**Hand-over note: visit to a housing association**

They are replacing old boilers in small flats and want one unit for all of them: a wall-hung, room-sealed, condensing gas boiler that heats the radiators and makes hot water on demand. We expect 100,000 a year across this and similar customers.

**Space**
- It hangs between kitchen wall cupboards: at most 450 wide, 800 high and 320 mm deep, controls included.
- Two people lift it: 40 kg dry at most.
- Cupboards stand tight on both sides, so the yearly service can't need the sides. Flue gas must be sampled without opening the boiler.

**Duty**
- A shower of 8 l/min, warmed by 35 K.
- Radiator circuits of up to 90 litres, filled cold at 1 bar, heated to 80 °C and staying under 2.5 bar. Safety limit 3 bar.
- Mains water up to 10 bar.
- Natural gas at 20 mbar; 230 V supply.
- Dry indoor rooms, outside splash zones.

**Connections**
- 60/100 mm concentric flue from above, on the boiler's centre line and 155 mm from the wall. The holes exist already.
- From below: heating valves G3/4, water and gas valves G1/2, a 21.5 mm plastic condensate pipe and a 15 mm safety discharge.
- No flue gas may follow the condensate out, even at 600 Pa inside the boiler.

**Users**
- Tenants set radiator heat, tap heat, hot-water preheat and operating mode, and must see that the burner is lit. Many have weak hands or poor sight.
- Any control must stand a 30 N push.

**Rules and money**
- EN 15502 for the boiler, EN 298 for the burner control.
- Works cost under £400. They buy on price, then on service time.

The designer's answer:

**What the flat asks of the boiler**

1. **Heat.** The shower sets the burner: 8/60 kg/s × 4.19 × 35 K = 19.6 kW. I aim near 24 kW.

2. **Expansion.** Ninety litres heated to 80 °C grow by about 2.9%, or 2.6 litres. An 8 litre vessel charged to 0.75 bar takes 8 × 1.75 × (1/2 − 1/3.5) = 3.0 litres between 1 and 2.5 bar. The one drawn is 7.9 litres outside; its 3.8 kg of steel leaves about 7.4, which take 2.8. A 3 bar relief valve stands behind it.

3. **Hot water without a store.** A ten-minute shower stored at 60 °C needs 80 × 35/50 = 56 litres, half of the 115 litre envelope. So the burner heats one water circuit, and a diverter sends it to the radiators or through a brazed plate exchanger.

**Fitting round a flue that can't move**

4. **Vessel at the side.** The flue duct is 60 mm across, so its near side is 125 mm from the wall. The main exchanger's front pads reach 122 mm. A flat 8 litre vessel behind everything would be at least 22 mm thick, even at the full 450 × 800, and push the exchanger through the duct. An 87 mm wide vessel stands on the right instead.

5. **Burner on top, water below.** The exchanger is 220 high, with hood and fan above it and the water valves and pump under it. Gas burns downwards and condensate falls with it into a sump. The gas valve and venturi stand at the front left.

6. **The case is the air duct.** The fan draws from the sealed case, so a leak in the case draws room air in. The front presses 6 mm foam to 4.2 mm, a 30% squeeze, against lips all round.

**Heat, and plastic that must survive it**

7. **One aluminium casting.** Chamber, pins, nine water rings and mountings are a single A356 sand casting. It holds more than 2 litres of metal; iron would add over 9 kg and take an estimated 33 kg boiler past 40.

8. **Polypropylene sump and flue.** The cost aim decides this: PP resists the acid and moulds cheaply, where metal would need forming and welding. The price is cool flue gas. Six rows of stout pins take the flame, then twenty rows of flat, close pins cool the gas. A thermostat on the duct guards the plastic, and a thermistor in the gas lets the control slow the fan before that.

9. **Gas follows air.** A 1:1 valve feeds a 4.15 mm injector at a 17 mm venturi throat, so fan speed alone sets the output.

10. **Condensate trap.** The inlet tube ends 78 mm below the lowest standing water level: 78 × 9.81 = 765 Pa. Its overflow opens only into the drain, so a blocked drain floods the sump and puts the flame out.

**Moving and holding water**

11. **Diverter.** An 18 mm rubber plug moves 7 mm between two 15 mm seats. An actuator pushes it and a spring returns it. At full stroke the spring (0.8 mm wire, 9 coils, about 1.1 N/mm) is pressed by 15 mm and gives 16 N. The pump's full 6 m head holds the plug with 0.059 × 177 = 10.4 N, which leaves 5.6 N for friction at the stem's O-ring; that is to be tested.

12. **Two brass manifolds.** They carry the water connections and the plate exchanger. One M5 screw at each end holds two O-ring ports of 22 mm: 380 N from tap water at 10 bar in the lower one, and 114 N from heating water at 3 bar in the upper. They lever the exchanger about the top of its pad, so the screw carries (380 × 57 + 114 × 15)/37 = 632 N, or 45 MPa in the thread.

**Weak hands outside, one fitter inside**

13. **Four bar knobs.** Keys with a menu need less room, but poor sight and weak hands rule them out. Each knob is 42 mm across and turns 270° between stops. A window is ready for a digit and the burner lamp, which aren't in the model yet. Dry rooms allow IP20.

14. **The case carries the controls.** The front lifts off two hooks after two screws and two spring clips. The control box stays on four brackets, and with its upper screws out it swings down. Left to fall, it could strike the fitter and drag on its 230 V leads, so a 300 mm cord from the left upper stay to a lid screw stops it when it is level. The leads are cut to reach further. A 30 N push at an outer knob's edge puts at most 30 × 303/322 × 232/164 = 40 N on one upper stay. Its 14 × 1.5 mm web sees 40 × 11/5.25 = 84 MPa, about 95 with the in-plane bending; DC01 yields at 140 or more.

15. **Service from the front.** The exchanger's four bolts, the electrodes and the sump's cleaning hatch all face forwards. A hose leads from the duct to a capped nipple on top for sampling.

16. **Hanging.** A hem on the back drops 13 mm behind a wall plate; two screws stop it lifting.

17. **Gas shut-off.** Two relays on the main board, which is still drawn bare, are to feed the gas valve. The overheat and flue thermostats lie in series with their 5 V coils, so either can shut the gas.

**How 100,000 a year are made**

- Case, rails and brackets: pressed and folded steel, 0.8 to 1.5 mm. Bend radii of at least a thickness, holes clear of the bends.
- Front and top panels: drawn, then pierced. Sloping walls and generous radii.
- Main exchanger: sand cast with cores, machined. Draft from one parting; windows support and empty the water core, and welded plates shut them.
- Hood and venturi: die-cast A380. Even walls and draft.
- Manifolds: hot-forged brass, with straight drillings and cones where O-rings enter.
- Injector and diverter cartridge: turned brass.
- Pipes: cut copper tube; the three bent ones share a 33 mm radius.
- Sump, flue top, trap, control box, knobs: injection moulded. Even walls, draft, flat flanges for hot-plate welds.
- Gaskets: die cut; stops limit the squeeze of those under screws.
- Bought: fan, gas valve, pump, vessel, plate exchanger, actuator, relief and bypass valves, sensors, burner plaque, electrodes, cord, fittings.

**Order of assembly**

1. Weld and coat the case; fit nuts, standoffs, earth stud and cable gland.
2. Build the manifolds, plate exchanger and pump as one unit; screw it to the base.
3. Fit gas connection, terminals, vessel and trap; stand the three bent pipes in their joints.
4. Build the exchanger with sump, burner, gas valve and fan. Lower it onto the pipes and bolt it from the front.
5. Drop in the flue duct, twist in the flue top, connect the sampling hose.
6. Hook the closed control box's cord into the left upper stay and fit the box.
7. Hang the boiler on its wall plate, lock it, then hook on the front and screw it below.

**Check against the brief**

- Size: met. 395 wide, 714 high from screw heads to sampling cap, 281 deep over the knobs, against 450, 800 and 320.
- Mass: about 33 kg by estimate; to be weighed.
- Shower: to be tested. Estimated output is 23 kW at 80/60 °C, slightly under the 24 kW aim.
- Radiator circuit: not shown. The drawn vessel takes 2.8 litres against 2.6, too close for an estimated volume. To hold a true 8 litres its body must grow to about 8.5 outside.
- Pressures: the plate exchanger's screws are at 45 MPa; the whole circuits are to be tested at 4.5 and 15 bar, half above their limits of 3 and 10, with the relief valve plugged off.
- Gas, supply, flue, valves and drain pipes: met, with matching connections: 230 V parts, a 60/100 flue socket on the centre line 155 mm from the wall, G3/4 for heating, G1/2 for water and gas, 21.5 mm for condensate and 15 mm for the safety discharge.
- Condensate seal: met, 765 Pa against 600, once the trap has been filled with water before the first firing.
- Service and sampling: met for the yearly service, which is done from the front, below and above. Repairs behind the control box are harder: its screws face sideways, about 32 mm from a cupboard, and need an angled driver.
- Controls: four settings, met with four knobs. The lamp is not met until the user board carries one behind the window. The 30 N push is worked out for the stays only; knobs and box are to be tested, and so are grip and legibility with tenants.
- EN 15502 and EN 298: to be tested. Firmware and approval are separate work.
- Cost: not costed; parts and labour must be priced against the £400 before release. The single casting, PP flue parts and pressed case serve it.

**Trade-offs still open**

- Flue gas is estimated at 116 °C at 80/60, against 120 °C for PP. That margin is smaller than the estimate's error, so the first boiler must be measured at full rate. The thermistor in the gas must make the control slow the fan early enough to leave room for the duct's thermostat, which opens at 95 °C on the outer wall and whose own tolerance can use up the 120 − 116 = 4 K now left. The same run must show that the thermostat then stays shut in normal use, and that it still opens before the gas passes 120 °C if the fan isn't slowed; otherwise its setting must change. The thermistor costs one more lead, with a ninth bore in the control box's right grommet, as eight leads already fill each, and perhaps some output, of which the shower can spare 23 − 19.6 = 3.4 kW.
- Sand between the close pins is only 2.5 mm thick on the diagonal, and 1.7 mm between the points of neighbours in a row. A foundry must try it before tooling.
- Some heating passages narrow to 12 or 13 mm. About 3.2 m of head is left for radiators by estimate; to be measured.
- A control box that is let fall jerks its cord. At rest, a box of about 1 kg pulls it with only 9.8 × 117/121 = 9.5 N; the jerk on the lid screw and the stay is to be tested. Opening the lid of the lowered box frees the cord, so that screw must come out last, with the box held, and go back through the cord's eye into the box before it is let go.

design.py (build123d, millimetres) builds the pieces and their assembly, and ends with product, the parts list, where each made piece names the folder of its shop programs. Its other words: bodies: what moves as one, the first standing still; joins: how the copies of a body hold; joints: a tree, each at 0 in the pose drawn; holds_by: the pair that keeps a setting, or hand, or load; stops: copies that meet at the end of a range; followers: pushed along until they touch; springs: their two ends; cables: drawn only; order: each copy with the way it comes from, and how far; show: about six seconds of the product at work; stands: false if it is held, hung or bolted down; mounted: what a wall, door or bench holds; yearly: how many are made in a year; spec: the ratings, loads, sizes and flows of such a product. Part 1 of 3:

FILE: design.py
"""Wall-mounted condensing gas combination boiler, 24 kW. The wall is at y = 0."""
from functools import cache
from math import atan2, cos, degrees, hypot, radians, sin, tan

from build123d import *


# Case. It is room-sealed; the mastic in the corners of its seams is not drawn
WIDTH, HEIGHT, SIDE_DEPTH = 395, 700, 220.5
SKIN, CHASSIS, BRACKET, CLIP = 0.8, 1.0, 1.5, 0.4  # sheet thicknesses
SIDE_FLANGE, SIDE_R, WELD_FLANGE = 20, 1.5, 16
INNER = WIDTH / 2 - SKIN
LOCK = 0.5  # serrated washers bite through the paint and earth the front panel
LIFT = 3 + LOCK  # the heads of the front panel's screws stand this far under the case
BACK_Y, HANGER_W, HANGER_TOP = -10, 332, 705
HOOK_R, HOOK_H = 3.5, 14  # the lip is an open hem, which hooks down behind the wall plate
HOOK_Y, HOOK_Z = BACK_Y + CHASSIS + HOOK_R, HANGER_TOP - CHASSIS - HOOK_R
WALL_LOCKS = [(x, 675) for x in (-85, 85)]  # screws against lifting off
BASE_Z, DROP_Y = 51, -196
SEAL_GAP, SEAL_T, SEAL_W, LIP_Y = 4.2, 6, 8, -234.3  # rails in the front panel press foam face-on against the lips
LIP_X, RAIL_Y, RAIL_END, RAIL_H = INNER - SEAL_GAP - SEAL_W, LIP_Y - SEAL_GAP, -228, 14
TOP_Z = HEIGHT - SKIN
POCKET_Z = TOP_Z - SEAL_GAP
FLUE, FLUE_HOLE, BAYONET_W, BAYONET_REACH, DETENT_W = (0, -155), 126, 22, 4, 2.4
SAMPLE, SAMPLE_HOLE, NIPPLE_FLANGE = (87, -194), 9, 2
SAMPLE_Z, SAMPLE_RUN, SAMPLE_HOSE = 608, Vector(SAMPLE) - Vector(FLUE), (8, 5, 25)  # a hose leads flue gas to the nipple: outside, bore and bend
SAMPLE_WAY = SAMPLE_RUN.normalized()
PROBE_Z, PROBE_HEAD = 440, 12  # thermistor in the flue gas, below the sampling nipple
TOP_SCREWS = [(120, -160), (120, -204)]
CLINCH = (8.7, 0.9, 11, 4)  # M6 clinch nut: shank and body
CLIP_X, CATCH_Y, CATCH = 150, -210, 0.8
CLIP_SLOT, SLOT_Y = (26, 6), CATCH_Y + 1.2
PANEL_SCREWS, STANDOFF_D = [(x, -226.5) for x in (-177, 177)], 7.1

# Front: these pieces have x across, y up and z toward the user
RIM_Y, FACE, SKIRT, EDGE_R = 221, 56, 22, 4
CREASE_X, CHEEK, BROW = 127, (165, 42.5), 12.5
FLOOR = FACE - 8.5
FOOT_X, FOOT_H = 120, 3.5  # the cheeks stand lower than the middle
BAND_Y, BAND_H, BAND_W, FASCIA_T = 244.5, 78, 384, 2
KNOB_X, KNOB_SET = (-121, -65, 65, 121), (47, -24, 64, 47)  # preheat, tap water, heating, mode
KNOB_D, COLLAR_D, KNOB_SWING = 42, 48, 135
LENS, INSERT, INSERT_Y = (46, 30.5), (145, 83), 135.5
FASCIA_SCREWS = [(x, BAND_Y + y) for x in (-93, 93) for y in (-20, 20)]
BOX_Y, BOX_W, BOX_LOW, BOX_HIGH, BOX_DEPTH, WALL = 265, 306, 21, 282, 46, 2.2
PIVOT_X, PIVOT_Y, PIVOT_Z, STAY_Y = 161, 33, -17, 197
BOX_SCREWS, SETTING_HOLE = [(s, y) for y in (PIVOT_Y, STAY_Y) for s in (-1, 1)], 5.6  # the box is set to the front panel
CORD, CORD_AT = 3, (172, -180)  # a cord from the left stay stops the lowered box when it is level
EAR, LID_GAP = 7, 1.3  # the lid is sealed, so the room ends there
LID_SCREWS = [*[(s * (BOX_W / 2 + EAR), y) for s in (-1, 1) for y in (90, 230)], *[(x, y) for x in (-75, 75) for y in (BOX_LOW - EAR, BOX_HIGH + EAR)]]
GROMMETS, GROMMET_D = [(-55, 215), (55, 215)], 32
GROMMET_BORES = [(6, (0, 0)), *[(4 if n < 2 else 3, (10 * sin(radians(360 * n / 7)), 10 * cos(radians(360 * n / 7)))) for n in range(7)], (3, (-5, 10.4))]  # one for each lead; only the right grommet has the ninth
LEDGE, BARB_Z, PRY = 8.2, -8.3, 0.7  # catches of the lens and insert behind the box's face
PCB, POST = 1.6, 16
USER_BOARD, USER_HOLES = (276, 52), [(x, y) for x in (-93, 93) for y in (-19, 19)]
MAIN_BOARD, MAIN_Y = (250, 100), 140
MAIN_HOLES = [(x, y) for x in (-119, 0, 119) for y in (-44, 44)]
POWER_ROW, POWER_PLUGS = -29, {"supply": 92, "fan": 63, "flame": 8, "spark": -22, "diverter": -47, "pump": -72, "gas": -110}  # pin 1 on the main board
SIGNAL_ROW, SIGNAL_PLUGS = 43, {"speed": 88, "flow": 72, "limit": 58, "ribbon": 14, "pressure": -22, "turbine": -40, "return": -56, "exhaust": -66, "tap": -76, "room": -96}
RIBBON = (-44, -16)  # pin 1 on the user board

# Threads: diameter, pitch. G1/2 and G3/4 are ISO 228 pipe threads
G12, G34 = (20.955, 1.814), (26.441, 1.814)
M4, M5, M6, M12F, M16F, M26F = (4, 0.7), (5, 0.8), (6, 1), (12, 1), (16, 1.5), (26, 1.5)

# Heat engine
HX_X, HX_Y, HX_Z, HX_H = -42, -66, 340, 220
CHAMBER, HX_WALL, WATERWAY = (196, 56), 4.5, 14
RING_H, RIB = 14, 5
RINGS = [17 + n * (RING_H + RIB) for n in range(9)]  # the top one is taller
COLUMN_X, COLUMN_D, COLUMN_BORE = 130, 30, 15
PIN_W, PIN_TOP, BANK_GAP = 9, 179, 2.5
# Banks of pins, from the top: a pin's height and length, pitch, step between rows, rows, pins in a long row
STOUT_BANK, FLAT_BANK = (9, 26.5, 16, 9, 6, 13), (6.3, CHAMBER[1] / 2, 10.7, 5.6, 20, 19)
FLANGE, HX_PAD = (220, 104), 56
FLANGE_SCREWS = [(x, y) for x in (-95, -22, 95) for y in (-43, 43)]
HX_MOUNTS = [(x, z) for x in (-105, 105) for z in (8.5, HX_H - 8.5)]  # bolted from the front
NUT_RELIEF = 10  # countersinks at the rear clear the shanks of the clinch nuts
CORE_X, CORE_RINGS, CORE_WINDOW, CLOSURE = 39, RINGS[1:-1], (14, 11), (22, 138, 3)  # windows carry and empty the water core; welded plates shut them
CORE_Z, CORE_FACE = CORE_RINGS[3] + RING_H / 2, FLANGE[1] / 2
LIMIT = (80, 186)  # overheat thermostat
ELECTRODE_X, ELECTRODE_Z, ELECTRODE_EARS, SPARK_GAP = (-40, -4), 200, (-13, 13), 3.5
BRACKET_SCREWS = [(x, RINGS[3] - RIB / 2) for x in (-58, -33)]
GASKET, FELT, SQUEEZED, PIP = 2, 2.2, 1.6, 10  # pips and sleeves limit the squeeze
HOOD_Z, HOOD_H, HOOD_T, PLAQUE_T, PLAQUE_RIM = HX_Z + HX_H + SQUEEZED, 32, 3, 12, 4.8
INLET_X, INLET_D, INLET_SCREWS = -50, 36, (-30, 30)
GAS = (-112, -172)  # axis of gas valve, venturi and fan
FAN_Z = HOOD_Z + HOOD_H + SQUEEZED
VENTURI_L, THROAT, LEG_L, LEG_X, VENTURI_SCREWS = 112, 17, 14, 25, (-27, 27)
INJECTOR_Z, JET, SOLDER_CUP = FAN_Z - VENTURI_L - LEG_L - BRACKET, 4.15, (-16, -4)
VALVE_Z, VALVE_H, VALVE_NECK, VALVE_SCREWS = 400, 100, 4, [(-17, -15), (17, 15)]
IGNITER_X, IGNITER_SCREWS = -156, (412, 474)
SUMP_T, SUMP_DEPTH, SUMP_FALL, LOBE = 2.5, 36, 2, 74
SPONGE, SPONGE_GAP = 3, 2  # soft gaskets, which the PP can keep squeezed
SUMP_Z = HX_Z - SPONGE_GAP - SUMP_T
HATCH, HATCH_AT, HATCH_SCREWS, COVER = (44, 26), (-46, -20), (-25.5, 25.5), (65, 28)  # cleaning hatch of the sump
FLUE_PIPE, FLUE_SOCKET, FLUE_SEAL_H, FLUE_WEB_Z, FLUE_FLOAT = 60, 66.6, 30, 661, 6  # the hot duct grows by 3
TRAP, TRAP_D, TRAP_H = (0, -162), 80, 124
DRAIN, OUTFALL, SPIGOT = (-16, -174), (5.5, -149), 18
OUTLET_D, OUTLET_L, WASTE_PIPE, SLUDGE_D, SLUDGE_L = 28, 26, 21.5, 26.5, 10  # the outlet takes 21.5 mm overflow pipe
TRAP_SCREWS = [(-22, -151), (19, -177)]
DRAIN_END, HOSE_LAP = -58, 14

# Hydraulics
ROW_Y, TAP_OUT, TAP_IN, TAIL_PITCH = -76, -95, 59, 65
GAS_TAIL, RELIEF_X, GLAND, SPARE_GLAND, EARTH = (-55, -118), 167, (-105, -168), (-70, -168), (-160, -160)
GAS_SCREWS, GAS_FLANGE = (-20, 20), 6
STRIP, STRIP_WAYS, STRIP_PITCH, STRIP_SCREWS = (-138, -130), ("earth", "neutral", "live", "free", "room 1", "room 2"), 12, (-24, 24)
LOW_PORT, HIGH_PORT, TIE_Z, PAD, MOUTH = 34, 76, 54, 20, 22
GALLERY_Z = BASE_Z + HIGH_PORT
INLET_PORT, SENSOR_PORT, VESSEL_PORT, PUMP_PORT, RELIEF_PORT = (-33, 134), 137, 97, 50, 86
BYPASS_PORT, BYPASS_L = (-13, 110), 58
BYPASS_Z = BASE_Z + BYPASS_PORT[1]
SEAT_A, SEAT_B, PLUG_D, PLUG_L, VALVE_BORE = -42, -24, 18, 11, 22.5
STROKE, PLUG_Z = SEAT_B - SEAT_A - PLUG_L, SEAT_B - PLUG_L / 2
LASH = 0.5  # the actuator stands clear at rest and has as much to spare, so both seats shut
NOSE_GROOVE, CARTRIDGE_END, SPRING_L, STEM_D, STEM_END = (-19, -15.6), 37, 20, 4, 62
SPRING_D, SPRING_WIRE, SPRING_FREE = 8, 0.8, 28
BUSH_D, BUSH_L, STEM_GROOVE = 8, 4, (6.4, 2)  # a pressed bush shuts the groove of the stem's O-ring
STEM_HEAD, CLIP_Z = (9, -31, -28), CARTRIDGE_END + SPRING_L + 1.6
STEM_POINT, STEM_RAMP = [(STEM_D, STEM_END - 1.3), (3.1, STEM_END)], 1.1  # they lead the O-ring onto the stem, and out of the clip's groove on its unloaded side
TURBINE_ROOM, TURBINE_NOSE, TURBINE_GROOVE = (17.5, 28), (13.9, 36), (11.6, 32, 34)  # diameters, and depths from the manifold's face
PUMP_X, PUMP_OUT, PUMP_FOOT = TAP_IN + PUMP_PORT, (HX_X + COLUMN_X, -114, GALLERY_Z + 42), -170
VESSEL, VESSEL_X, VESSEL_Y, VESSEL_Z, VESSEL_SCREW = (87, 195, 472), 151.5, -110.5, 192, (148, 638)
VESSEL_FRONT, VESSEL_FOOT = VESSEL_Y - VESSEL[1] / 2 - 3, (134.5, 51)  # the bracket's foot: middle and width
PIPE_STOP, FITTING_L, BEND_R = 8, 22, 33
# Bent pipes: diameter, wall, lower end, upper end, angle of the set
FLOW_PIPE = (22, 1.2, (TAP_OUT + INLET_PORT[0], ROW_Y, BASE_Z + INLET_PORT[1] + PIPE_STOP), (HX_X - COLUMN_X, HX_Y, HX_Z - PIPE_STOP), 45)
RETURN_PIPE = (22, 1.2, (*PUMP_OUT[:2], PUMP_OUT[2] + PIPE_STOP), (HX_X + COLUMN_X, HX_Y, HX_Z - PIPE_STOP), 42)
GAS_PIPE = (15, 1, (*GAS_TAIL, BASE_Z + GAS_FLANGE + PIPE_STOP), (*GAS, VALVE_Z - VALVE_H - PIPE_STOP), 40)
# Straight pipes: diameter, wall, lower end, upper end
INJECTOR_PIPE = (15, 1, VALVE_Z + VALVE_NECK + PIPE_STOP, INJECTOR_Z + SOLDER_CUP[1])
VESSEL_PIPE = (15, 1, BASE_Z + VESSEL_PORT + PIPE_STOP, VESSEL_Z - 4)
RELIEF_PIPE = (15, 1, 20, GALLERY_Z - 21)
BYPASS_PIPE = (15, 1, TAP_OUT + BYPASS_PORT[0] + BYPASS_L - FITTING_L + PIPE_STOP, TAP_IN - MOUTH - PIPE_STOP)  # along x
FLUE_DUCT = (FLUE_PIPE, 2, SUMP_Z + SUMP_T, FLUE_WEB_Z - WALL - FLUE_FLOAT)
HOSE = (23.5, 3, BASE_Z + TRAP_H + WALL + 2, SUMP_Z + DRAIN_END + HOSE_LAP)

UP, DOWN, LEFT, RIGHT, FORE, AFT = (0, 0, 1), (0, 0, -1), (-1, 0, 0), (1, 0, 0), (0, -1, 0), (0, 1, 0)
CUT, COMMON = Mode.SUBTRACT, Mode.INTERSECT


# Features that the pieces share; each acts on the part being built
def boss(d, at, length, way=UP, draft=0, mode=Mode.ADD):
    """A round boss, which narrows by its draft."""
    plane, tip = Plane(at, z_dir=way), d / 2 - length * tan(radians(draft))
    add(Solid.make_cone(d / 2, tip, length, plane) if draft else Solid.make_cylinder(d / 2, length, plane), mode=mode)


def hole(d, at, depth, way=UP, draft=0):
    boss(d, at, depth, way, draft, CUT)


def pad(w, l, r, at, height, way=UP, draft=0, mode=Mode.ADD):
    """A w x l block with corners of radius r, which narrows by its draft."""
    with BuildSketch(Plane(at, x_dir=AFT if way[0] else RIGHT, z_dir=way)) as outline:
        if 2 * r >= min(w, l):
            SlotOverall(max(w, l), min(w, l), rotation=90 * (l > w))
        else:
            RectangleRounded(w, l, r) if r else Rectangle(w, l)
    extrude(outline.sketch, height, taper=draft, mode=mode)


def hexagon(flats, at, height, way=UP, turn=30):
    with BuildSketch(Plane(at, x_dir=AFT if way[0] else RIGHT, z_dir=way)) as outline:
        RegularPolygon(flats / 2, 6, major_radius=False, rotation=turn)
    extrude(outline.sketch, height)


def turned(*profile, mode=Mode.ADD):
    """A body of revolution about z, from (diameter, z) corners."""
    with BuildSketch(Plane.XZ) as half:
        Polygon(*[(d / 2, z) for d, z in profile], align=None)
    revolve(half.sketch.faces(), Axis.Z, mode=mode)


def folded(plane, middle, t, start, end, radius=None):
    """Sheet of thickness t, bent along a middle line in the plane and running from start to end across it."""
    with BuildLine() as line:
        FilletPolyline(*middle, radius=(radius or t) + t / 2)
    one, other = (line.wire().offset_2d(t / 2, side=side, closed=False) for side in (Side.LEFT, Side.RIGHT))
    ends = [Edge.make_line(one @ u, min(other @ 0, other @ 1, key=lambda v: (v - one @ u).length)) for u in (0, 1)]
    extrude(plane.offset(start) * Face(Wire([*one.edges(), *other.edges(), *ends])), end - start, dir=plane.z_dir)


def tapped(thread, at, way, depth):
    """The rows of a hole table for a tapped hole: (diameter, mouth, way, depth, tool)."""
    d, pitch = thread
    return [(round((d - pitch) * 10) / 10, at, way, depth + 2 * pitch, "drill"), (d, at, way, depth, pitch)]


def drilled(table):
    """Cuts the holes of a table; a drill leaves its point of 140 degrees, and a lead-in for an O-ring is a cone of 60."""
    tools = []
    for d, at, way, depth, tool in table:
        tip = depth + d / 2 * tan(radians({"drill": 20, "lead": 60}.get(tool, 0)))
        half = Face(Wire.make_polygon([(0, 0, -2), (d / 2, 0, -2), (d / 2, 0, depth), (0, 0, tip)]))
        tools.append(Plane(at, z_dir=way) * Solid.revolve(half, 360, Axis.Z))
    add(tools, mode=CUT)


# Case
def make_side_panel():
    x, z = (WIDTH - SKIN) / 2, (HEIGHT - SKIN) / 2
    lip = INNER - SEAL_GAP - SKIN / 2
    with BuildPart() as p:
        folded(Plane.XZ, [(WIDTH / 2 - SIDE_FLANGE, z), (x, z), (x, -z), (WIDTH / 2 - SIDE_FLANGE, -z)], SKIN, 0, SIDE_DEPTH - 2.5, SIDE_R)
        folded(Plane.XY, [(x, 0), (x, SKIN / 2 - SIDE_DEPTH), (lip, SKIN / 2 - SIDE_DEPTH), (lip, LIP_Y + SKIN / 2), (LIP_X, LIP_Y + SKIN / 2)],
               SKIN, 2.5 - HEIGHT / 2, HEIGHT / 2 - 2.5)
    return p.part


def make_back_panel():
    x, y = INNER - CHASSIS / 2, BACK_Y + CHASSIS / 2
    with BuildPart() as p:
        pad(2 * INNER - 5, TOP_Z - 20, 2, (0, BACK_Y, TOP_Z / 2 + 9), CHASSIS, AFT)
        folded(Plane.XY, [(-x, y - WELD_FLANGE), (-x, y), (x, y), (x, y - WELD_FLANGE)], CHASSIS, BASE_Z + 2, TOP_Z - WELD_FLANGE - 2)
        with BuildSketch(Plane.YZ), Locations((HOOK_Y, HOOK_Z - 10)):
            SlotCenterToCenter(20, 2 * (HOOK_R + CHASSIS), rotation=90)
            SlotCenterToCenter(20, 2 * HOOK_R, rotation=90, mode=CUT)
            split(bisect_by=Plane((0, HANGER_TOP - HOOK_H, 0), z_dir=AFT))
        extrude(amount=HANGER_W / 2, both=True)
        for across, up in HX_MOUNTS:
            hole(CLINCH[0], (HX_X + across, BACK_Y, HX_Z + up), CHASSIS, AFT)
        for across, up in WALL_LOCKS:
            hole(5.5, (across, BACK_Y, up), CHASSIS, AFT)
    return p.part


BASE_HOLES = [*[(21.5, (x, ROW_Y)) for x in (TAP_OUT - TAIL_PITCH, TAP_OUT, TAP_IN, TAP_IN + TAIL_PITCH)], (21.5, GAS_TAIL), (20, (RELIEF_X, ROW_Y)),
              (OUTLET_D + 5.5, OUTFALL), (SLUDGE_D + 1, DRAIN), (16.5, GLAND), (16.5, SPARE_GLAND), (4, EARTH), (5.5, (PUMP_X, PUMP_FOOT)), *[(4.5, at) for at in TRAP_SCREWS],
              *[(5.5, (GAS_TAIL[0] + x, GAS_TAIL[1])) for x in GAS_SCREWS], *[(2.3, (STRIP[0] + x, STRIP[1])) for x in STRIP_SCREWS]]


def make_base():
    x, z, sill = INNER - CHASSIS / 2, BASE_Z - CHASSIS / 2, SKIN + SEAL_GAP + CHASSIS / 2
    rear, drop, lip = BACK_Y - CHASSIS / 2, DROP_Y + CHASSIS / 2, LIP_Y + CHASSIS / 2
    with BuildPart() as p:
        folded(Plane.YZ, [(rear, z - WELD_FLANGE), (rear, z), (drop, z), (drop, sill), (lip, sill), (lip, SKIN + SEAL_GAP + SEAL_W)], CHASSIS, 2.5 - INNER, INNER - 2.5)
        folded(Plane.XZ, [(-x, z - WELD_FLANGE), (-x, z), (x, z), (x, z - WELD_FLANGE)], CHASSIS, 3 - BACK_Y, -3 - DROP_Y)
        for s in (-1, 1):
            pad(20, 36, 2, (s * (INNER - SEAL_GAP + 9), LIP_Y, 0), 20, mode=CUT)
            pad(20, 7, 0, (s * (LIP_X + 9.8), LIP_Y, 0), 20, mode=CUT)
            pad(*CLIP_SLOT, 1, (s * CLIP_X, SLOT_Y, 0), 10, mode=CUT)
        for d, at in BASE_HOLES:
            hole(d, (*at, BASE_Z), CHASSIS, DOWN)
        for at in PANEL_SCREWS:
            hole(STANDOFF_D, (*at, 0), 10)
    return p.part


@cache
def top_form(inset):
    """All that lies under the top panel's upper face, or a thickness lower: flue well, clip pockets, seal step, lip and rear flange."""
    top, grow = TOP_Z - inset, inset * tan(radians(22.5))
    with BuildPart() as p:
        with BuildSketch(Plane.YZ) as side:
            Polygon((BACK_Y - inset, top), (-260, top), (-260, top - 40), (BACK_Y - inset, top - 40), align=None)
            fillet(side.vertices().group_by(Axis.Y)[-1].sort_by(Axis.X)[-1], 3.2 - inset)
        extrude(amount=WIDTH / 2 + 10, both=True)
        with BuildSketch() as well:
            Polygon((-240, -222), (-240, -290), (240, -290), (240, -222), (175, -222), (175, -199), (132, -147), (0, -147), (0, -222),
                    (-118, -222), (-118, -197), (-175, -197), (-175, -222), align=None)
            with Locations(FLUE):
                Circle(82.5)
            fillet(well.vertices(), 6)
            if inset:
                offset(amount=grow)
        extrude(Pos(Z=top) * -well.face(), SEAL_GAP, taper=45, mode=CUT)
        pad(38 + 2 * grow, 58 + 2 * grow, 12 + grow, (147, -61, top), SEAL_GAP, DOWN, 45, CUT)
        pad(18 + 2 * grow, 36 + 2 * grow, 10, (147, -61, top - SEAL_GAP), 1.5, DOWN, 45, CUT)
        split(bisect_by=Plane((0, LIP_Y + inset, 0), z_dir=AFT))
        fillet(p.faces().sort_by(Axis.Y)[0].edges().sort_by(Axis.Z)[-1], 2 - inset)
    return p.part


TOP_HOLES = [(FLUE_HOLE, FLUE), (SAMPLE_HOLE, SAMPLE), *[(4.5, at) for at in TOP_SCREWS]]
# Notches of the flue's bayonet: angle, width, reach. The lugs enter the wide ones, and a pip drops into the narrow one
FLUE_NOTCHES = [*[(45 + 90 * n, BAYONET_W + 2, BAYONET_REACH + 0.4) for n in range(4)], (90, DETENT_W + 0.6, BAYONET_REACH + 0.4)]

def make_top_panel():
    with BuildPart() as p:
        add(top_form(0))
        add(top_form(SKIN), mode=CUT)
        with BuildSketch(Plane.XY.offset(TOP_Z - WELD_FLANGE)):
            with Locations((0, -109)):
                Rectangle(2 * INNER - 3, 218)
            Rectangle(2 * (INNER - SEAL_GAP - 1), -LIP_Y - 3.5, align=(Align.CENTER, Align.MAX))
            Rectangle(2 * LIP_X - 0.4, -LIP_Y + 1, align=(Align.CENTER, Align.MAX))
        extrude(amount=20, mode=COMMON)
        pad(WIDTH, 10, 0, (0, LIP_Y, POCKET_Z - SEAL_W), 10, DOWN, mode=CUT)
        with BuildSketch(Plane((*FLUE, HEIGHT))):
            for angle, w, reach in FLUE_NOTCHES:
                with PolarLocations(FLUE_HOLE / 2 + reach - 6, 1, angle):
                    RectangleRounded(12, w, 1)
        extrude(amount=-10, mode=CUT)
        for d, at in TOP_HOLES:
            hole(d, (*at, HEIGHT), 10, DOWN)
        for s in (-1, 1):
            pad(*CLIP_SLOT, 1, (s * CLIP_X, SLOT_Y, HEIGHT), 10, DOWN, mode=CUT)
    return p.part


def make_wall_plate():
    wall, face, top = -BRACKET / 2, BACK_Y + CHASSIS + BRACKET / 2, HOOK_Z + (HOOK_R ** 2 - BRACKET ** 2 / 4) ** 0.5
    with BuildPart() as p:
        folded(Plane.YZ, [(wall, 620), (wall, 656), (face, 665), (face, 684), (HOOK_Y, 690), (HOOK_Y, top)], BRACKET, -150, 150)
        for x in (-110, 0, 110):
            pad(30, 7, 3.5, (x, 0, 640), BRACKET, FORE, mode=CUT)  # for No. 14 wall screws
        for x, z in WALL_LOCKS:
            hole(3.3, (x, 0, z), 10, FORE)
    return p.part

def make_spring_clip():
    """A leaf under the front panel. Its nose rides a ramp into a slot of the base, and is pulled down by its tail to let go."""
    z, nose = CLIP / 2, -SKIN - SEAL_GAP - CATCH - 1
    with BuildPart() as p:
        folded(Plane.YZ, [(-243, z), (CATCH_Y - 4.5, z), (CATCH_Y - 0.4, nose), (CATCH_Y + 11.6, nose + 6.1)], CLIP, -22, 22, 5 * CLIP)
        for s in (-1, 1):
            pad(30, 40, 1.5, (s * (CLIP_SLOT[0] / 2 + 14), 20 - RIM_Y, -10), 15, mode=CUT)
    return p.part


def make_side_rail():
    x, y = INNER - CHASSIS / 2, RAIL_Y - CHASSIS / 2
    with BuildPart() as p:
        folded(Plane.XY, [(x, RAIL_END), (x, y), (LIP_X, y)], CHASSIS, EDGE_R - HEIGHT / 2, HEIGHT / 2 - EDGE_R)
        pad(10, HEIGHT - 2, 1, (LIP_X + 5, RAIL_Y, 0), CHASSIS, FORE)
    return p.part


def make_top_rail():
    """Its two hooks stand on their shoulders in slots of the top panel, and the front swings on them."""
    y, z, hook = RAIL_Y - CHASSIS / 2, TOP_Z - CHASSIS / 2, SLOT_Y - CLIP_SLOT[1] / 2 + CHASSIS / 2 + 0.1
    with BuildPart() as p:
        folded(Plane.YZ, [(y, TOP_Z - RAIL_H), (y, z), (RAIL_END, z)], CHASSIS, -LIP_X, LIP_X)
        for x in (-CLIP_X, CLIP_X):
            folded(Plane.YZ, [(RAIL_END, z), (hook, z), (hook, POCKET_Z)], CHASSIS, x - 17, x + 17)
            with BuildSketch(Plane.XZ.offset(-hook)), Locations((x, POCKET_Z)):
                Trapezoid(CLIP_SLOT[0] - 2, 3, 65, align=(Align.CENTER, Align.MIN), rotation=180)
            extrude(amount=CHASSIS / 2, both=True)
    return p.part


def make_bottom_rail():
    y, z, top = RAIL_Y - CHASSIS / 2, FOOT_H + SKIN + CHASSIS / 2, SKIN + RAIL_H
    with BuildPart() as p:
        folded(Plane.YZ, [(y, top), (y, z), (y - 9, z)], CHASSIS, 4 - FOOT_X, FOOT_X - 4)
        with BuildSketch(Plane.XZ.offset(-RAIL_Y)):
            Polygon((FOOT_X - 4, top), (FOOT_X - 4, z + 2), (FOOT_X - 1, z + 2), (FOOT_X + FOOT_H + 2, SKIN), (LIP_X, SKIN), (LIP_X, top), align=None)
            mirror(about=Plane.YZ)
        extrude(amount=CHASSIS, dir=FORE)
    return p.part


def make_hinge_bracket():
    x, y = PIVOT_X + BRACKET / 2, DROP_Y - BRACKET / 2
    with BuildPart() as p:
        folded(Plane.XY, [(x + 22, y), (x, y), (x, -BOX_Y - PIVOT_Z - 10)], BRACKET, -12, 12)
        hole(SETTING_HOLE, (PIVOT_X, -BOX_Y - PIVOT_Z, 0), BRACKET, RIGHT)
    return p.part


def make_box_stay():
    x, y, z, side = PIVOT_X + BRACKET / 2, -BOX_Y - PIVOT_Z, -11, INNER - BRACKET / 2
    with BuildPart() as p:
        folded(Plane.XZ, [(x, 8), (x, z), (170, z)], BRACKET, -y - 8, -y + 8)
        folded(Plane.XZ, [(185, z), (side, z), (side, z - 14)], BRACKET, 150, 215)
        with BuildSketch(Plane.XY.offset(z - BRACKET / 2)):
            Polygon((166, -150), (166, y - 8), (172, y - 8), (190, -220), (190, -150), align=None)
        extrude(amount=BRACKET)
        hole(CORD + 0.5, (*CORD_AT, z - BRACKET / 2), BRACKET)
        hole(SETTING_HOLE, (PIVOT_X, y, 0), BRACKET, RIGHT)
    return p.part


def make_vessel_bracket():
    y, z = VESSEL_FRONT - BRACKET / 2, POCKET_Z - SKIN - BRACKET / 2
    with BuildPart() as p:
        folded(Plane.YZ, [(-150, z), (y, z), (y, VESSEL_SCREW[1] - 12)], BRACKET, 109, 131)
        pad(VESSEL_FOOT[1], 28, 0, (VESSEL_FOOT[0], VESSEL_FRONT, VESSEL_SCREW[1] + 2), BRACKET, FORE)
        for at in TOP_SCREWS:
            hole(3.3, (*at, HEIGHT), 10, DOWN)
        hole(6.6, (VESSEL_SCREW[0], VESSEL_FRONT, VESSEL_SCREW[1]), BRACKET, FORE)
    return p.part


def seal_strip(length, width=SEAL_W):  # closed-cell foam
    with BuildPart() as p:
        pad(length, width, 0.5, (0, 0, 0), SEAL_T)
    return p.part


def make_side_seal():
    return seal_strip(HEIGHT - 2 * (SKIN + SEAL_GAP))


def make_cross_seal():
    return seal_strip(2 * LIP_X)


def make_slot_seal():
    return seal_strip(CLIP_SLOT[0] + 7, CLIP_SLOT[1] + 7)


# Front panel and controls
@cache
def front_plan(grow):
    """The front's section across: a flat middle between two curved cheeks."""
    with BuildSketch() as s:
        with BuildLine():
            ThreePointArc((CREASE_X, FACE), CHEEK, (WIDTH / 2, SKIRT))
            Polyline((WIDTH / 2, SKIRT), (WIDTH / 2, -20), (0, -20))
            Line((0, FACE), (CREASE_X, FACE))
            mirror(about=Plane.YZ)
        make_face()
        if grow:
            offset(amount=grow)
    return Plane.XZ * s.sketch


@cache
def front_form(inset):
    """The solid inside the front panel's outer face, or a thickness further in."""
    with BuildPart() as p:
        extrude(front_plan(-EDGE_R), HEIGHT, dir=AFT)
        with BuildSketch(Plane.YZ):
            knee = SKIRT - 3
            Polygon((0, -20), (HEIGHT, -20), (HEIGHT, knee), (HEIGHT - BROW, FACE), (BROW, FACE), (0, knee), align=None)
            offset(amount=-EDGE_R)
        extrude(amount=WIDTH, both=True, mode=COMMON)
        offset(amount=EDGE_R - inset)
        with BuildSketch() as recess:  # the set-back lower panel, and the bed of the fascia
            with Locations((0, BAND_Y)):
                Rectangle(WIDTH + 60, BAND_H - 4 + 1.4 * inset)
            with Locations((0, BAND_Y / 2 - 20)):
                Rectangle(2 * CREASE_X + 2 + 1.4 * inset, BAND_Y + 40)
            fillet(recess.vertices(), 8)
        add(recess_tool(recess.face(), inset), mode=CUT)
        with BuildSketch(Plane.XY.offset(-30)) as arch:
            Polygon((-FOOT_X, FOOT_H), (-FOOT_X - 10, FOOT_H - 10), (FOOT_X + 10, FOOT_H - 10), (FOOT_X, FOOT_H), align=None)
            fillet(arch.vertices(), 2)
            if inset:
                offset(amount=inset)
        extrude(arch.sketch, 2 * FACE, dir=UP, mode=CUT)
    return p.part


def recess_tool(face, inset):
    with BuildPart() as p:
        extrude(Pos(Z=FACE + 1 - inset) * -face, FACE + 1 - FLOOR, taper=20)
        fillet(p.faces().sort_by(Axis.Z)[0].edges(), 2.4 + inset)
    return p.part


FRONT_HOLES = [(3.4, at) for at in FASCIA_SCREWS]
# Width, height, radius, place. Those behind the fascia are taller, for the swing of the panel
FRONT_WINDOWS = [*[(COLLAR_D + 2.5, COLLAR_D + 5.5, COLLAR_D / 2, x, BAND_Y) for x in KNOB_X], (LENS[0] + 3, LENS[1] + 6, 4, 0, BAND_Y), (INSERT[0] + 2, INSERT[1] + 2, 4, 0, INSERT_Y)]


def make_front_panel():
    with BuildPart() as p:
        add(front_form(0))
        add(front_form(SKIN), mode=CUT)
        split(bisect_by=Plane.XY)
        for d, at in FRONT_HOLES:
            hole(d, (*at, 0), FACE)
        for w, h, r, x, y in FRONT_WINDOWS:
            pad(w, h, r, (x, y, 0), FACE, mode=CUT)
        for x, y in PANEL_SCREWS:
            hole(4.5, (x, 0, -y - RIM_Y), SKIN, AFT)
    return p.part


def make_fascia():
    low = BAND_Y - BAND_H / 2
    with BuildPart() as p:
        extrude(Pos(Y=low) * front_plan(FASCIA_T), BAND_H, dir=AFT)
        extrude(Pos(Y=low) * front_plan(0), BAND_H, dir=AFT, mode=CUT)
        pad(BAND_W, BAND_H, 1, (0, BAND_Y, SKIRT), FACE, mode=COMMON)
        pad(2 * CREASE_X - 8, 1.4, 0, (0, low + 0.9, FACE), FACE - FLOOR - 0.3, DOWN, 1)  # lip over the lower panel
        for at in FASCIA_SCREWS:
            boss(6, (*at, FACE), FACE - FLOOR, DOWN, 1)
            hole(2.3, (*at, FLOOR), FACE - FLOOR, draft=0.5)
        for x in KNOB_X:
            hole(COLLAR_D + 1.4, (x, BAND_Y, FACE + FASCIA_T), 14, DOWN, 1)
        pad(LENS[0] + 1, LENS[1] + 1, 2.5, (0, BAND_Y, FACE + FASCIA_T), 4, DOWN, 1, CUT)
    return p.part


def make_box_gasket():
    with BuildPart() as p:
        with BuildSketch() as s:
            with Locations((0, BAND_Y)):
                Rectangle(BOX_W - 3, COLLAR_D + 16)
            with Locations((0, INSERT_Y + 20)):
                Rectangle(INSERT[0] + 22, INSERT[1] + 62)
            fillet(s.vertices(), 8)
            add(offset(s.face(), -4.5, mode=Mode.PRIVATE), mode=CUT)
        extrude(amount=4)
    return p.part


def box_hull(inset):
    """The control box's outside, or the room in it."""
    with BuildPart() as p:
        pad(BOX_W - 2 * inset, BOX_HIGH - BOX_LOW - 2 * inset, 8 - inset, (0, (BOX_LOW + BOX_HIGH) / 2, -BOX_DEPTH), BOX_DEPTH - inset, draft=1)
        fillet(p.faces().sort_by(Axis.Z)[-1].edges(), 3.2 - inset)
    return p.part


POSTS = [*[(x, BAND_Y + y) for x, y in USER_HOLES], *[(x, MAIN_Y + y) for x, y in MAIN_HOLES]]
STOP_R, LUG, HUB_D = (15.6, 18.4), 4, 10.3


def ear(x, y, z, way):
    """The ear for a screw of the lid, which reaches in to the box's wall."""
    inward = Vector(-x, 0, 0) if abs(x) > BOX_W / 2 else Vector(0, MAIN_Y - y, 0)
    pad(*((18, 11) if inward.X else (11, 18)), 5.5, Vector(x, y, z) + inward.normalized() * 3.2, WALL, way, 1)


def make_control_box():
    dead = radians(180 - KNOB_SWING)
    with BuildSketch() as stop:  # end stop of a knob
        Circle(STOP_R[1])
        Circle(STOP_R[0], mode=CUT)
        with Locations((0, -LUG / 2 / sin(dead))):
            Polygon((0, 0), (-30 * tan(dead), -30), (30 * tan(dead), -30), align=None, mode=COMMON)
    with BuildPart() as p:
        add(box_hull(0))
        for x, y in LID_SCREWS:
            ear(x, y, -BOX_DEPTH, UP)
            boss(7.4, (x, y, -BOX_DEPTH), 9, draft=1)
            hole(2.8, (x, y, -BOX_DEPTH), 9, draft=0.5)
        for s, y in BOX_SCREWS:
            boss(9, (s * (BOX_W / 2 - 1.5), y, PIVOT_Z), PIVOT_X - BOX_W / 2 + 1.5, (s, 0, 0), 1)
        add(box_hull(WALL), mode=CUT)
        for s, y in BOX_SCREWS:
            hole(3.4, (s * PIVOT_X, y, PIVOT_Z), 12, (-s, 0, 0), 0.5)
        for x in KNOB_X:
            boss(COLLAR_D + 0.3, (x, BAND_Y, 0), 14.5, draft=0.6)
            hole(KNOB_D + 1.4, (x, BAND_Y, 14.5), 14.5, DOWN, 0.6)
            hole(HUB_D + 1.3, (x, BAND_Y, 0), WALL, DOWN)
            extrude(Pos(x, BAND_Y) * stop.sketch, 3)
        for at in POSTS:
            boss(5.8, (*at, -WALL), POST - WALL, DOWN, 0.6)
            hole(2.4, (*at, -POST), POST - WALL, draft=0.5)
        for (w, _), y in ((LENS, BAND_Y), (INSERT, INSERT_Y)):  # slots and ledges for the catches
            for s in (-1, 1):
                pad(1.5, 14, 0, (s * (w / 2 + 0.9), y, -WALL), LEDGE - WALL, DOWN, 0.6)
                pad(2.6, 11, 0, (s * (w / 2 - 1.15), y, 0), WALL, DOWN, mode=CUT)
        pad(LENS[0] - 10, LENS[1] - 6, 2, (0, BAND_Y, 0), WALL, DOWN, mode=CUT)
    return p.part


def lid_outline(grow):
    """Width, height, radius and middle of the lid's tongue, grown all round."""
    inset = WALL + 0.3 - grow
    return BOX_W - 2 * inset, BOX_HIGH - BOX_LOW - 2 * inset, 8 - inset, (0, (BOX_LOW + BOX_HIGH) / 2, 0)


def make_box_lid():
    with BuildPart() as p:
        pad(*lid_outline(0), 8, draft=1)
        pad(*lid_outline(-1.6), 8, draft=-0.6, mode=CUT)
        pad(*lid_outline(4.5), WALL, DOWN, 1)
        for x, y in LID_SCREWS:
            ear(x, y, 0, DOWN)
            boss(7.4, (x, y, 0), LID_GAP, draft=1)  # limits the squeeze
            hole(3.9, (x, y, LID_GAP), WALL + LID_GAP, DOWN, 0.6)
        for at in GROMMETS:
            hole(GROMMET_D, (*at, 0), WALL, DOWN)
    return p.part


def make_lid_gasket():
    with BuildPart() as p:
        pad(*lid_outline(4.5), GASKET)
        pad(*lid_outline(0.1), GASKET, mode=CUT)
    return p.part


COVER_WALL = 1.3


def cover(size, height, corner, slope=0):
    """A shallow cap that stands on the box's face and snaps behind it with two arms. If their barbs slope both ways, it can be prised off."""
    w, h = size
    with BuildPart() as p:
        pad(w, h, corner, (0, 0, 0), height, draft=0.6)
        chamfer(p.faces().sort_by(Axis.Z)[-1].edges(), 0.6)
        pad(w - 2 * COVER_WALL, h - 2 * COVER_WALL, corner - COVER_WALL, (0, 0, 0), height - 1.8, draft=0.6, mode=CUT)
        with BuildSketch(Plane.XZ):
            x, z = w / 2, BARB_Z
            Polygon((x - COVER_WALL, 0), (x, 0), (x + 0.07, z), (x + 0.8, z - slope), (x + 0.8, z - 1.1), (x - 0.3, z - 3.7), (x - COVER_WALL + 0.15, z - 3.7), align=None)
            mirror(about=Plane.YZ)
        extrude(amount=5, both=True)
    return p.part


def make_lens():
    return cover(LENS, 14, 2)


def make_insert():
    with BuildPart() as p:
        add(cover(INSERT, 4.5, 3.5, PRY))
        pad(INSERT[0] - 6, INSERT[1] - 6, 2, (0, 0, 4.5), 0.7, draft=30)
        for s in (-1, 1):  # notches for a blade, behind the front panel
            pad(10, 5, 0, (s * (INSERT[0] / 2 - 14), -INSERT[1] / 2, 0), 1.5, draft=5, mode=CUT)
    return p.part


def d_shaft(d, start, length, mode=Mode.ADD):
    """The 6 mm flatted spindle of a potentiometer."""
    with BuildSketch(Plane.XY.offset(start)) as s:
        Circle(d / 2)
        with Locations((0, 1.5 - d)):
            Rectangle(d, d, mode=CUT)
    extrude(s.sketch, length, mode=mode)


KNOB_LOW, KNOB_FACE, HUB_END, SPINDLE_L = 0.5, 10, -5, 6


def make_knob():
    with BuildPart() as p:
        pad(4.4, KNOB_D - 4, 2.2, (0, 0, KNOB_FACE - 0.5), 7, draft=4)
        with Locations((0, 0, 16 - 50)):
            Sphere(50, mode=COMMON)  # the grip is arched
        boss(KNOB_D, (0, 0, KNOB_LOW), KNOB_FACE - KNOB_LOW, draft=1)
        fillet(p.edges().filter_by(GeomType.CIRCLE).filter_by(lambda e: abs(e.radius - KNOB_D / 2) < 0.5).sort_by(Axis.Z)[-1], 1)
        hole(KNOB_D - 3.6, (0, 0, KNOB_LOW), KNOB_FACE - KNOB_LOW - 1.8, draft=1)
        boss(HUB_D, (0, 0, KNOB_FACE - 1.8), KNOB_FACE - 1.8 - HUB_END, DOWN, 0.6)
        pad(LUG + 0.1, 4.6, 0, (0, KNOB_D / 2 - 3.7, KNOB_FACE - 1.8), KNOB_FACE - 1.8 - KNOB_LOW, DOWN, 0.6)  # stop lug
        d_shaft(5.9, HUB_END, SPINDLE_L, CUT)
        hole(4.2, (0, 0.7, HUB_END + SPINDLE_L), KNOB_FACE - 1.8 - HUB_END - SPINDLE_L, draft=1)
        for s in (-1, 1):  # the grip is cored out
            pad(1.6, 7.4, 0.8, (0, s * 8.8, KNOB_FACE - 1.8), 4.3, draft=2, mode=CUT)
    return p.part


def board(size, holes):
    with BuildPart() as p:
        pad(*size, 0, (0, 0, 0), PCB)
        for at in holes:
            hole(3.2, (*at, 0), PCB)
    return p.part


def make_user_board():
    with BuildPart() as p:
        add(board(USER_BOARD, USER_HOLES))
        for x in KNOB_X:
            for s in (-1, 1):  # for the potentiometer's lugs
                pad(1.8, 2.1, 0.9, (x + s * 4.4, -0.5, 0), PCB, mode=CUT)
    return p.part


def make_main_board():
    return board(MAIN_BOARD, MAIN_HOLES)


# Flue
RING_TOP, RING_FLOOR, AIR_PIPE, AIR_SOCKET, AIR_SEAL_H = 706.5, 693, 100, 106.6, 12  # sockets for a 60/100 concentric flue
AIR_FOOT, BEAD = FLUE_WEB_Z - 5, 2  # a bead keeps each seal in its socket
FLUE_BED, FLUE_FLANGE = POCKET_Z + 1.4, POCKET_Z + 3.2  # faces of its flange, which lies on a foam ring
FLUE_GASKET = (FLUE_HOLE + 2 * BAYONET_REACH + 2.5, 146)
AIR_LEDGE, LUG_Z = RING_FLOOR - BEAD - AIR_SEAL_H, RING_FLOOR - WALL


def make_flue_top():
    low, ring, bead = FLUE_WEB_Z - WALL - FLUE_SEAL_H, FLUE_HOLE - 0.3, RING_FLOOR - BEAD
    with BuildPart() as p:
        turned((146, FLUE_BED), (145.9, FLUE_FLANGE), (ring + 0.2, FLUE_FLANGE), (ring - 0.2, RING_TOP), (ring - 5, RING_TOP), (ring - 5.4, RING_FLOOR),
               (AIR_SOCKET - 1, RING_FLOOR), (AIR_SOCKET - 1, bead + 1), (AIR_SOCKET + 0.3, bead), (AIR_SOCKET, AIR_LEDGE), (AIR_PIPE + 1, AIR_LEDGE), (AIR_PIPE + 0.5, AIR_FOOT),
               (AIR_PIPE + 4.8, AIR_FOOT), (AIR_PIPE + 5.3, AIR_LEDGE - WALL), (AIR_SOCKET + 4.4, AIR_LEDGE - WALL), (AIR_SOCKET + 4.8, LUG_Z), (ring - 0.2, LUG_Z), (ring, FLUE_BED))
        turned((FLUE_SOCKET - 0.6, RING_FLOOR), (FLUE_SOCKET + 4.2, RING_FLOOR), (FLUE_SOCKET + 5, AIR_FOOT), (FLUE_SOCKET + 4.4, low), (FLUE_SOCKET + 0.6, low),
               (FLUE_SOCKET, FLUE_WEB_Z - WALL), (FLUE_PIPE - 4, FLUE_WEB_Z - WALL), (FLUE_PIPE - 4, FLUE_WEB_Z), (FLUE_SOCKET, FLUE_WEB_Z), (FLUE_SOCKET + 0.6, bead), (FLUE_SOCKET - 0.6, bead + 1))
        with BuildSketch(Plane.XY.offset(AIR_FOOT)), PolarLocations(43, 6):  # ribs across the air inlet, on which the air pipe stands
            Rectangle(17, 1.8)
        extrude(amount=7, taper=1)
        with BuildSketch(Plane.XY.offset(RING_FLOOR)), PolarLocations(58, 8, 22.5):  # seats of the turret
            Rectangle(6, 1.8)
        extrude(amount=3, taper=1)
        with BuildSketch(Plane.XY.offset(LUG_Z)):  # bayonet under the top panel
            with PolarLocations(FLUE_HOLE / 2, 4):
                Rectangle(20, BAYONET_W)
            Circle(FLUE_HOLE / 2 + BAYONET_REACH, mode=COMMON)
            Circle(ring / 2 - 2, mode=CUT)
        extrude(amount=POCKET_Z - SKIN - LUG_Z)
        pad(DETENT_W, BAYONET_REACH + 0.5, 0, (0, (FLUE_HOLE + BAYONET_REACH) / 2 - 0.5, POCKET_Z - SKIN), 0.5, draft=30)
        for s in (-1, 1):
            boss(2.4, (s * 58, 19.5, RING_TOP), 3)  # pegs for the clamp that comes with the turret
        pad(16, 3.6, 0.5, (0, -ring / 2 - 0.8, FLUE_FLANGE), 5.5, draft=2)  # catch for that clamp
    return p.part


def make_flue_gasket():
    return ring(*FLUE_GASKET, GASKET)


SEAL_LIP = 6  # from the mouth


def lip_seal(pipe, socket, h):
    d, lip = socket + 1.2, h - SEAL_LIP
    with BuildPart() as p:
        turned((d, 0), (d, h), (d - 4.5, h), (d - 4.5, lip + 3), (pipe - 1.2, lip + 0.5), (pipe - 1.2, lip - 0.5), (d - 4.5, lip - 3), (d - 4.5, 0))
    return p.part


def make_flue_seal():
    return lip_seal(FLUE_PIPE, FLUE_SOCKET, FLUE_SEAL_H)


def make_air_seal():
    return lip_seal(AIR_PIPE, AIR_SOCKET, AIR_SEAL_H)


def make_sampling_cap():
    with BuildPart() as p:
        turned((0, 15), (12.6, 15), (13.7, 14.5), (14, NIPPLE_FLANGE), (5, NIPPLE_FLANGE), (4.6, 11), (0, 11))
        with Locations((0, 0, NIPPLE_FLANGE)), PolarLocations(6.9, 12):
            Cone(1, 0.85, 12, align=(Align.CENTER, Align.CENTER, Align.MIN))
    return p.part


def stadium(grow):
    """Length, width and radius of the combustion chamber's outline, grown all round."""
    return CHAMBER[0] + 2 * grow, CHAMBER[1] + 2 * grow, CHAMBER[1] / 2 + grow

@cache
def exchanger_casting(stock):
    """The outside, drafted from the parting at y = 0, with stock on the machined faces."""
    with BuildPart() as p:
        with BuildSketch(Plane.XY.offset(-10)) as plan:
            SlotOverall(*stadium(2 * HX_WALL + WATERWAY)[:2])
            SlotOverall(2 * COLUMN_X + COLUMN_D, COLUMN_D)
            fillet(plan.vertices().filter_by(lambda v: 100 < abs(v.X) < COLUMN_X - 1), 5)
        extrude(amount=HX_H + 20)
        for z in (0, HX_H):
            for way, reach in ((FORE, FLANGE[1] / 2), (AFT, HX_PAD + stock)):
                pad(FLANGE[0] + 8, 2 * RINGS[0], 4, (0, 0, z), reach, way, 1.2)
        for x in ELECTRODE_X:
            pad(25, 42, 10, (x, -48, ELECTRODE_Z - 0.5), HX_PAD + stock - 48, FORE, 5)
        for x, z in (*BRACKET_SCREWS, LIMIT):
            boss(18, (x, -44, z), HX_PAD + stock - 44, FORE, 5)
        for x, z in HX_MOUNTS:
            boss(13.5, (x, -48, z), HX_PAD + stock - 48, FORE, 5)
        for way in (FORE, AFT):
            pad(CLOSURE[0] + 10, CLOSURE[1] + 10, 6, (CORE_X, way[1] * 48, CORE_Z), CORE_FACE - 48, way, 20)
    return p.part


@cache
def pin_pair(height, length):
    """Two drafted pins of diamond section, which face each other from the chamber's walls."""
    # their roots have no radius
    x, z = PIN_W / 2, height / 2
    with BuildPart() as p:
        with BuildSketch(Plane.XZ.offset(-CHAMBER[1] / 2 - 1)):
            Polygon((x, 0), (0, z), (-x, 0), (0, -z), align=None)
        extrude(amount=length + 1, taper=1)
        mirror(about=Plane.XZ)
    return p.part

@cache
def gas_core(prints):
    """The chamber, filled from end to end with staggered pins. The hottest are stout, far apart and free to grow; below them flat, close ones make the gas weave."""
    pins, top = [], PIN_TOP
    for height, length, pitch, step, rows, most in (STOUT_BANK, FLAT_BANK):
        for row in range(rows):
            count, z = most - row % 2, top - height / 2 - row * step
            pins += [Pos((n - (count - 1) / 2) * pitch, 0, z) * pin_pair(height, length) for n in range(count)]
        top = z - height / 2 - BANK_GAP
    with BuildPart() as p:
        pad(*stadium(0), (0, 0, -prints), HX_H + 2 * prints)
        add(pins, mode=CUT)
    return p.part


@cache
def water_core(prints):
    """Rings in series: in at the bottom right, up at alternate ends, and down the left column."""
    end, tops = CHAMBER[0] / 2 + HX_WALL + WATERWAY / 2, [*[z + RING_H for z in RINGS[:-1]], HX_H - RINGS[0]]
    with BuildPart() as p:
        for n, (low, high) in enumerate(zip(RINGS, tops)):
            pad(*stadium(HX_WALL + WATERWAY), (0, 0, low), high - low)
            if n:
                pad(30, 44, 0, ((-1) ** n * end, 0, tops[n - 1]), RIB)
        pad(*stadium(HX_WALL + WATERWAY), (0, 0, 0), HX_H, mode=COMMON)
        pad(*stadium(HX_WALL), (0, 0, 0), HX_H, mode=CUT)
        boss(COLUMN_BORE, (-COLUMN_X, 0, -prints), HX_H + 2 * prints)
        for low, high in zip([-prints, *RINGS[1::2]], [*tops[:-1:2], HX_H + prints]):
            boss(COLUMN_BORE, (COLUMN_X, 0, low), high - low)
        for s, low, high in (*[(1, *ring) for ring in zip(RINGS, tops)], (-1, RINGS[-1], tops[-1])):
            pad(COLUMN_BORE - 1, high - low - 0.6, 3, (s * end, 0, (low + high) / 2), COLUMN_X - end, (s, 0, 0))
        pad(ELECTRODE_X[1] - ELECTRODE_X[0] + 22, 38, 6, (sum(ELECTRODE_X) / 2, -CHAMBER[1] / 2, ELECTRODE_Z), 25, FORE, mode=CUT)
        for x, z in (*BRACKET_SCREWS, LIMIT):
            hole(12, (x, -CHAMBER[1] / 2, z), 25, FORE)
        for z in CORE_RINGS:
            for way in (FORE, AFT):
                pad(*CORE_WINDOW, 3, (CORE_X, way[1] * 44, z + RING_H / 2), CORE_FACE + 2 - 44, way)
    return p.part


EXCHANGER_HOLES = [
    *[row for z, way in ((0, UP), (HX_H, DOWN)) for at in FLANGE_SCREWS for row in tapped(M5, (*at, z), way, 12)],
    *[row for z, way in ((0, UP), (HX_H, DOWN)) for s in (-1, 1) for row in tapped(G12, (s * COLUMN_X, 0, z), way, 12)],
    *tapped(M4, (LIMIT[0], -HX_PAD, LIMIT[1]), AFT, 10),
    *[row for x, z in BRACKET_SCREWS for row in tapped(M5, (x, -HX_PAD, z), AFT, 12)],
    *[row for x in ELECTRODE_X for z in ELECTRODE_EARS for row in tapped(M4, (x, -HX_PAD, ELECTRODE_Z + z), AFT, 10)]]
EXCHANGER_BORES = [*[(13, (x, -HX_PAD, ELECTRODE_Z), AFT, 29, "drill") for x in ELECTRODE_X],
                   *[(6.6, (x, -way[1] * HX_PAD, z), way, HX_PAD + 1, "drill") for x, z in HX_MOUNTS for way in (FORE, AFT)]]


def make_heat_exchanger():
    with BuildPart() as p:
        add(exchanger_casting(0))
        pad(400, 200, 0, (0, 0, 0), HX_H, mode=COMMON)
        add(water_core(5), mode=CUT)
        drilled(EXCHANGER_HOLES + EXCHANGER_BORES)
        for x, z in HX_MOUNTS:
            hole(NUT_RELIEF, (x, HX_PAD, z), 2, FORE, 45)
        add(gas_core(5), mode=CUT)
    return p.part


def make_closure_plate():
    with BuildPart() as p:
        pad(*CLOSURE[:2], 4, (0, 0, 0), CLOSURE[2])
    return p.part


def make_sump_gasket():
    with BuildPart() as p:
        pad(*stadium(9.5), (0, 0, 0), SPONGE)
        pad(*stadium(1.5), (0, 0, 0), SPONGE, mode=CUT)
    return p.part


def make_exchanger_gasket():
    with BuildPart() as p:
        pad(*FLANGE, 6, (0, 0, 0), GASKET)
        pad(*stadium(PLAQUE_RIM + 1.7), (0, 0, 0), GASKET, mode=CUT)
        for at in FLANGE_SCREWS:
            hole(PIP + 0.8, (*at, 0), GASKET)
    return p.part


def hood_hull(inset):
    with BuildPart() as p:
        pad(*stadium(9.3 - inset), (0, 0, 0), PLAQUE_T + HOOD_T - inset, draft=3)
        pad(*stadium(3.5 - inset), (0, 0, 0), HOOD_H - inset, draft=3)
        fillet(p.faces().sort_by(Axis.Z)[-1].edges(), 4.5 - inset)
        fillet(p.faces().filter_by(Plane.XY).sort_by(Axis.Z)[1].edges(), 0.6 if inset else 2)
    return p.part


HOOD_HOLES = [(INLET_X + x, 0, HOOD_H + SQUEEZED) for x in INLET_SCREWS]
HOOD_THREADS = [row for at in HOOD_HOLES for row in tapped(M5, at, DOWN, 12.5)]


def make_burner_hood():
    with BuildPart() as p:
        pad(*FLANGE, 6, (0, 0, 0), 4, draft=1.5)
        add(hood_hull(0))
        fillet(p.faces().filter_by(Plane.XY).sort_by(Axis.Z)[1].inner_wires()[0].edges(), 0.8)
        add(hood_hull(HOOD_T), mode=CUT)
        for x, y, _ in HOOD_HOLES:
            boss(10.5, (x, y, HOOD_H - HOOD_T), 12.5, DOWN, 3)
            boss(PIP, (x, y, HOOD_H), SQUEEZED, draft=5)
        drilled(HOOD_THREADS)
        hole(INLET_D, (INLET_X, 0, HOOD_H - HOOD_T), HOOD_T, draft=4)
        for at in FLANGE_SCREWS:
            boss(PIP, (*at, 0), SQUEEZED, DOWN, 5)
            hole(6.5, (*at, -SQUEEZED), 4 + SQUEEZED, draft=4)
    return p.part


def make_fan_gasket():
    with BuildPart() as p:
        pad(78, 48, 14, (0, 0, 0), GASKET)
        for d, x in ((INLET_D, 0), *[(PIP + 0.8, x) for x in INLET_SCREWS]):
            hole(d, (x, 0, 0), GASKET)
    return p.part


VENTURI_BORE = [(INLET_D, 0), (THROAT, -92), (THROAT + 1.5, -99), (THROAT + 7, -106), (THROAT + 19, -VENTURI_L)]

VENTURI_THREADS = [row for s in (-1, 1) for row in tapped(M4, (s * LEG_X, 0, -VENTURI_L - LEG_L), UP, 10)]


def make_venturi():
    with BuildPart() as p:
        turned((0, 0), (0, -VENTURI_L), (60, -VENTURI_L), (60, 2.9 - VENTURI_L), (THROAT + 17, 3.8 - VENTURI_L), (THROAT + 10.5, -103.5), (THROAT + 6.5, -98), (THROAT + 5, -92),
               (INLET_D + 4, -6), (INLET_D + 7, -4.6), (66, -4), (66, 0))
        pad(66, 16, 0, (0, 0, -VENTURI_L), 2.8, draft=1)  # lands for the legs
        turned((0, 0), *VENTURI_BORE, (0, -VENTURI_L), mode=CUT)
        for s in (-1, 1):
            boss(10, (s * LEG_X, 0, -VENTURI_L), LEG_L, DOWN, 2.5)
        drilled(VENTURI_THREADS)
        for y in VENTURI_SCREWS:
            hole(5.5, (0, y, 0), 5, DOWN)
            pad(10.5, 16, 5.25, (0, y * 1.1, -4), 1, DOWN, mode=CUT)
    return p.part
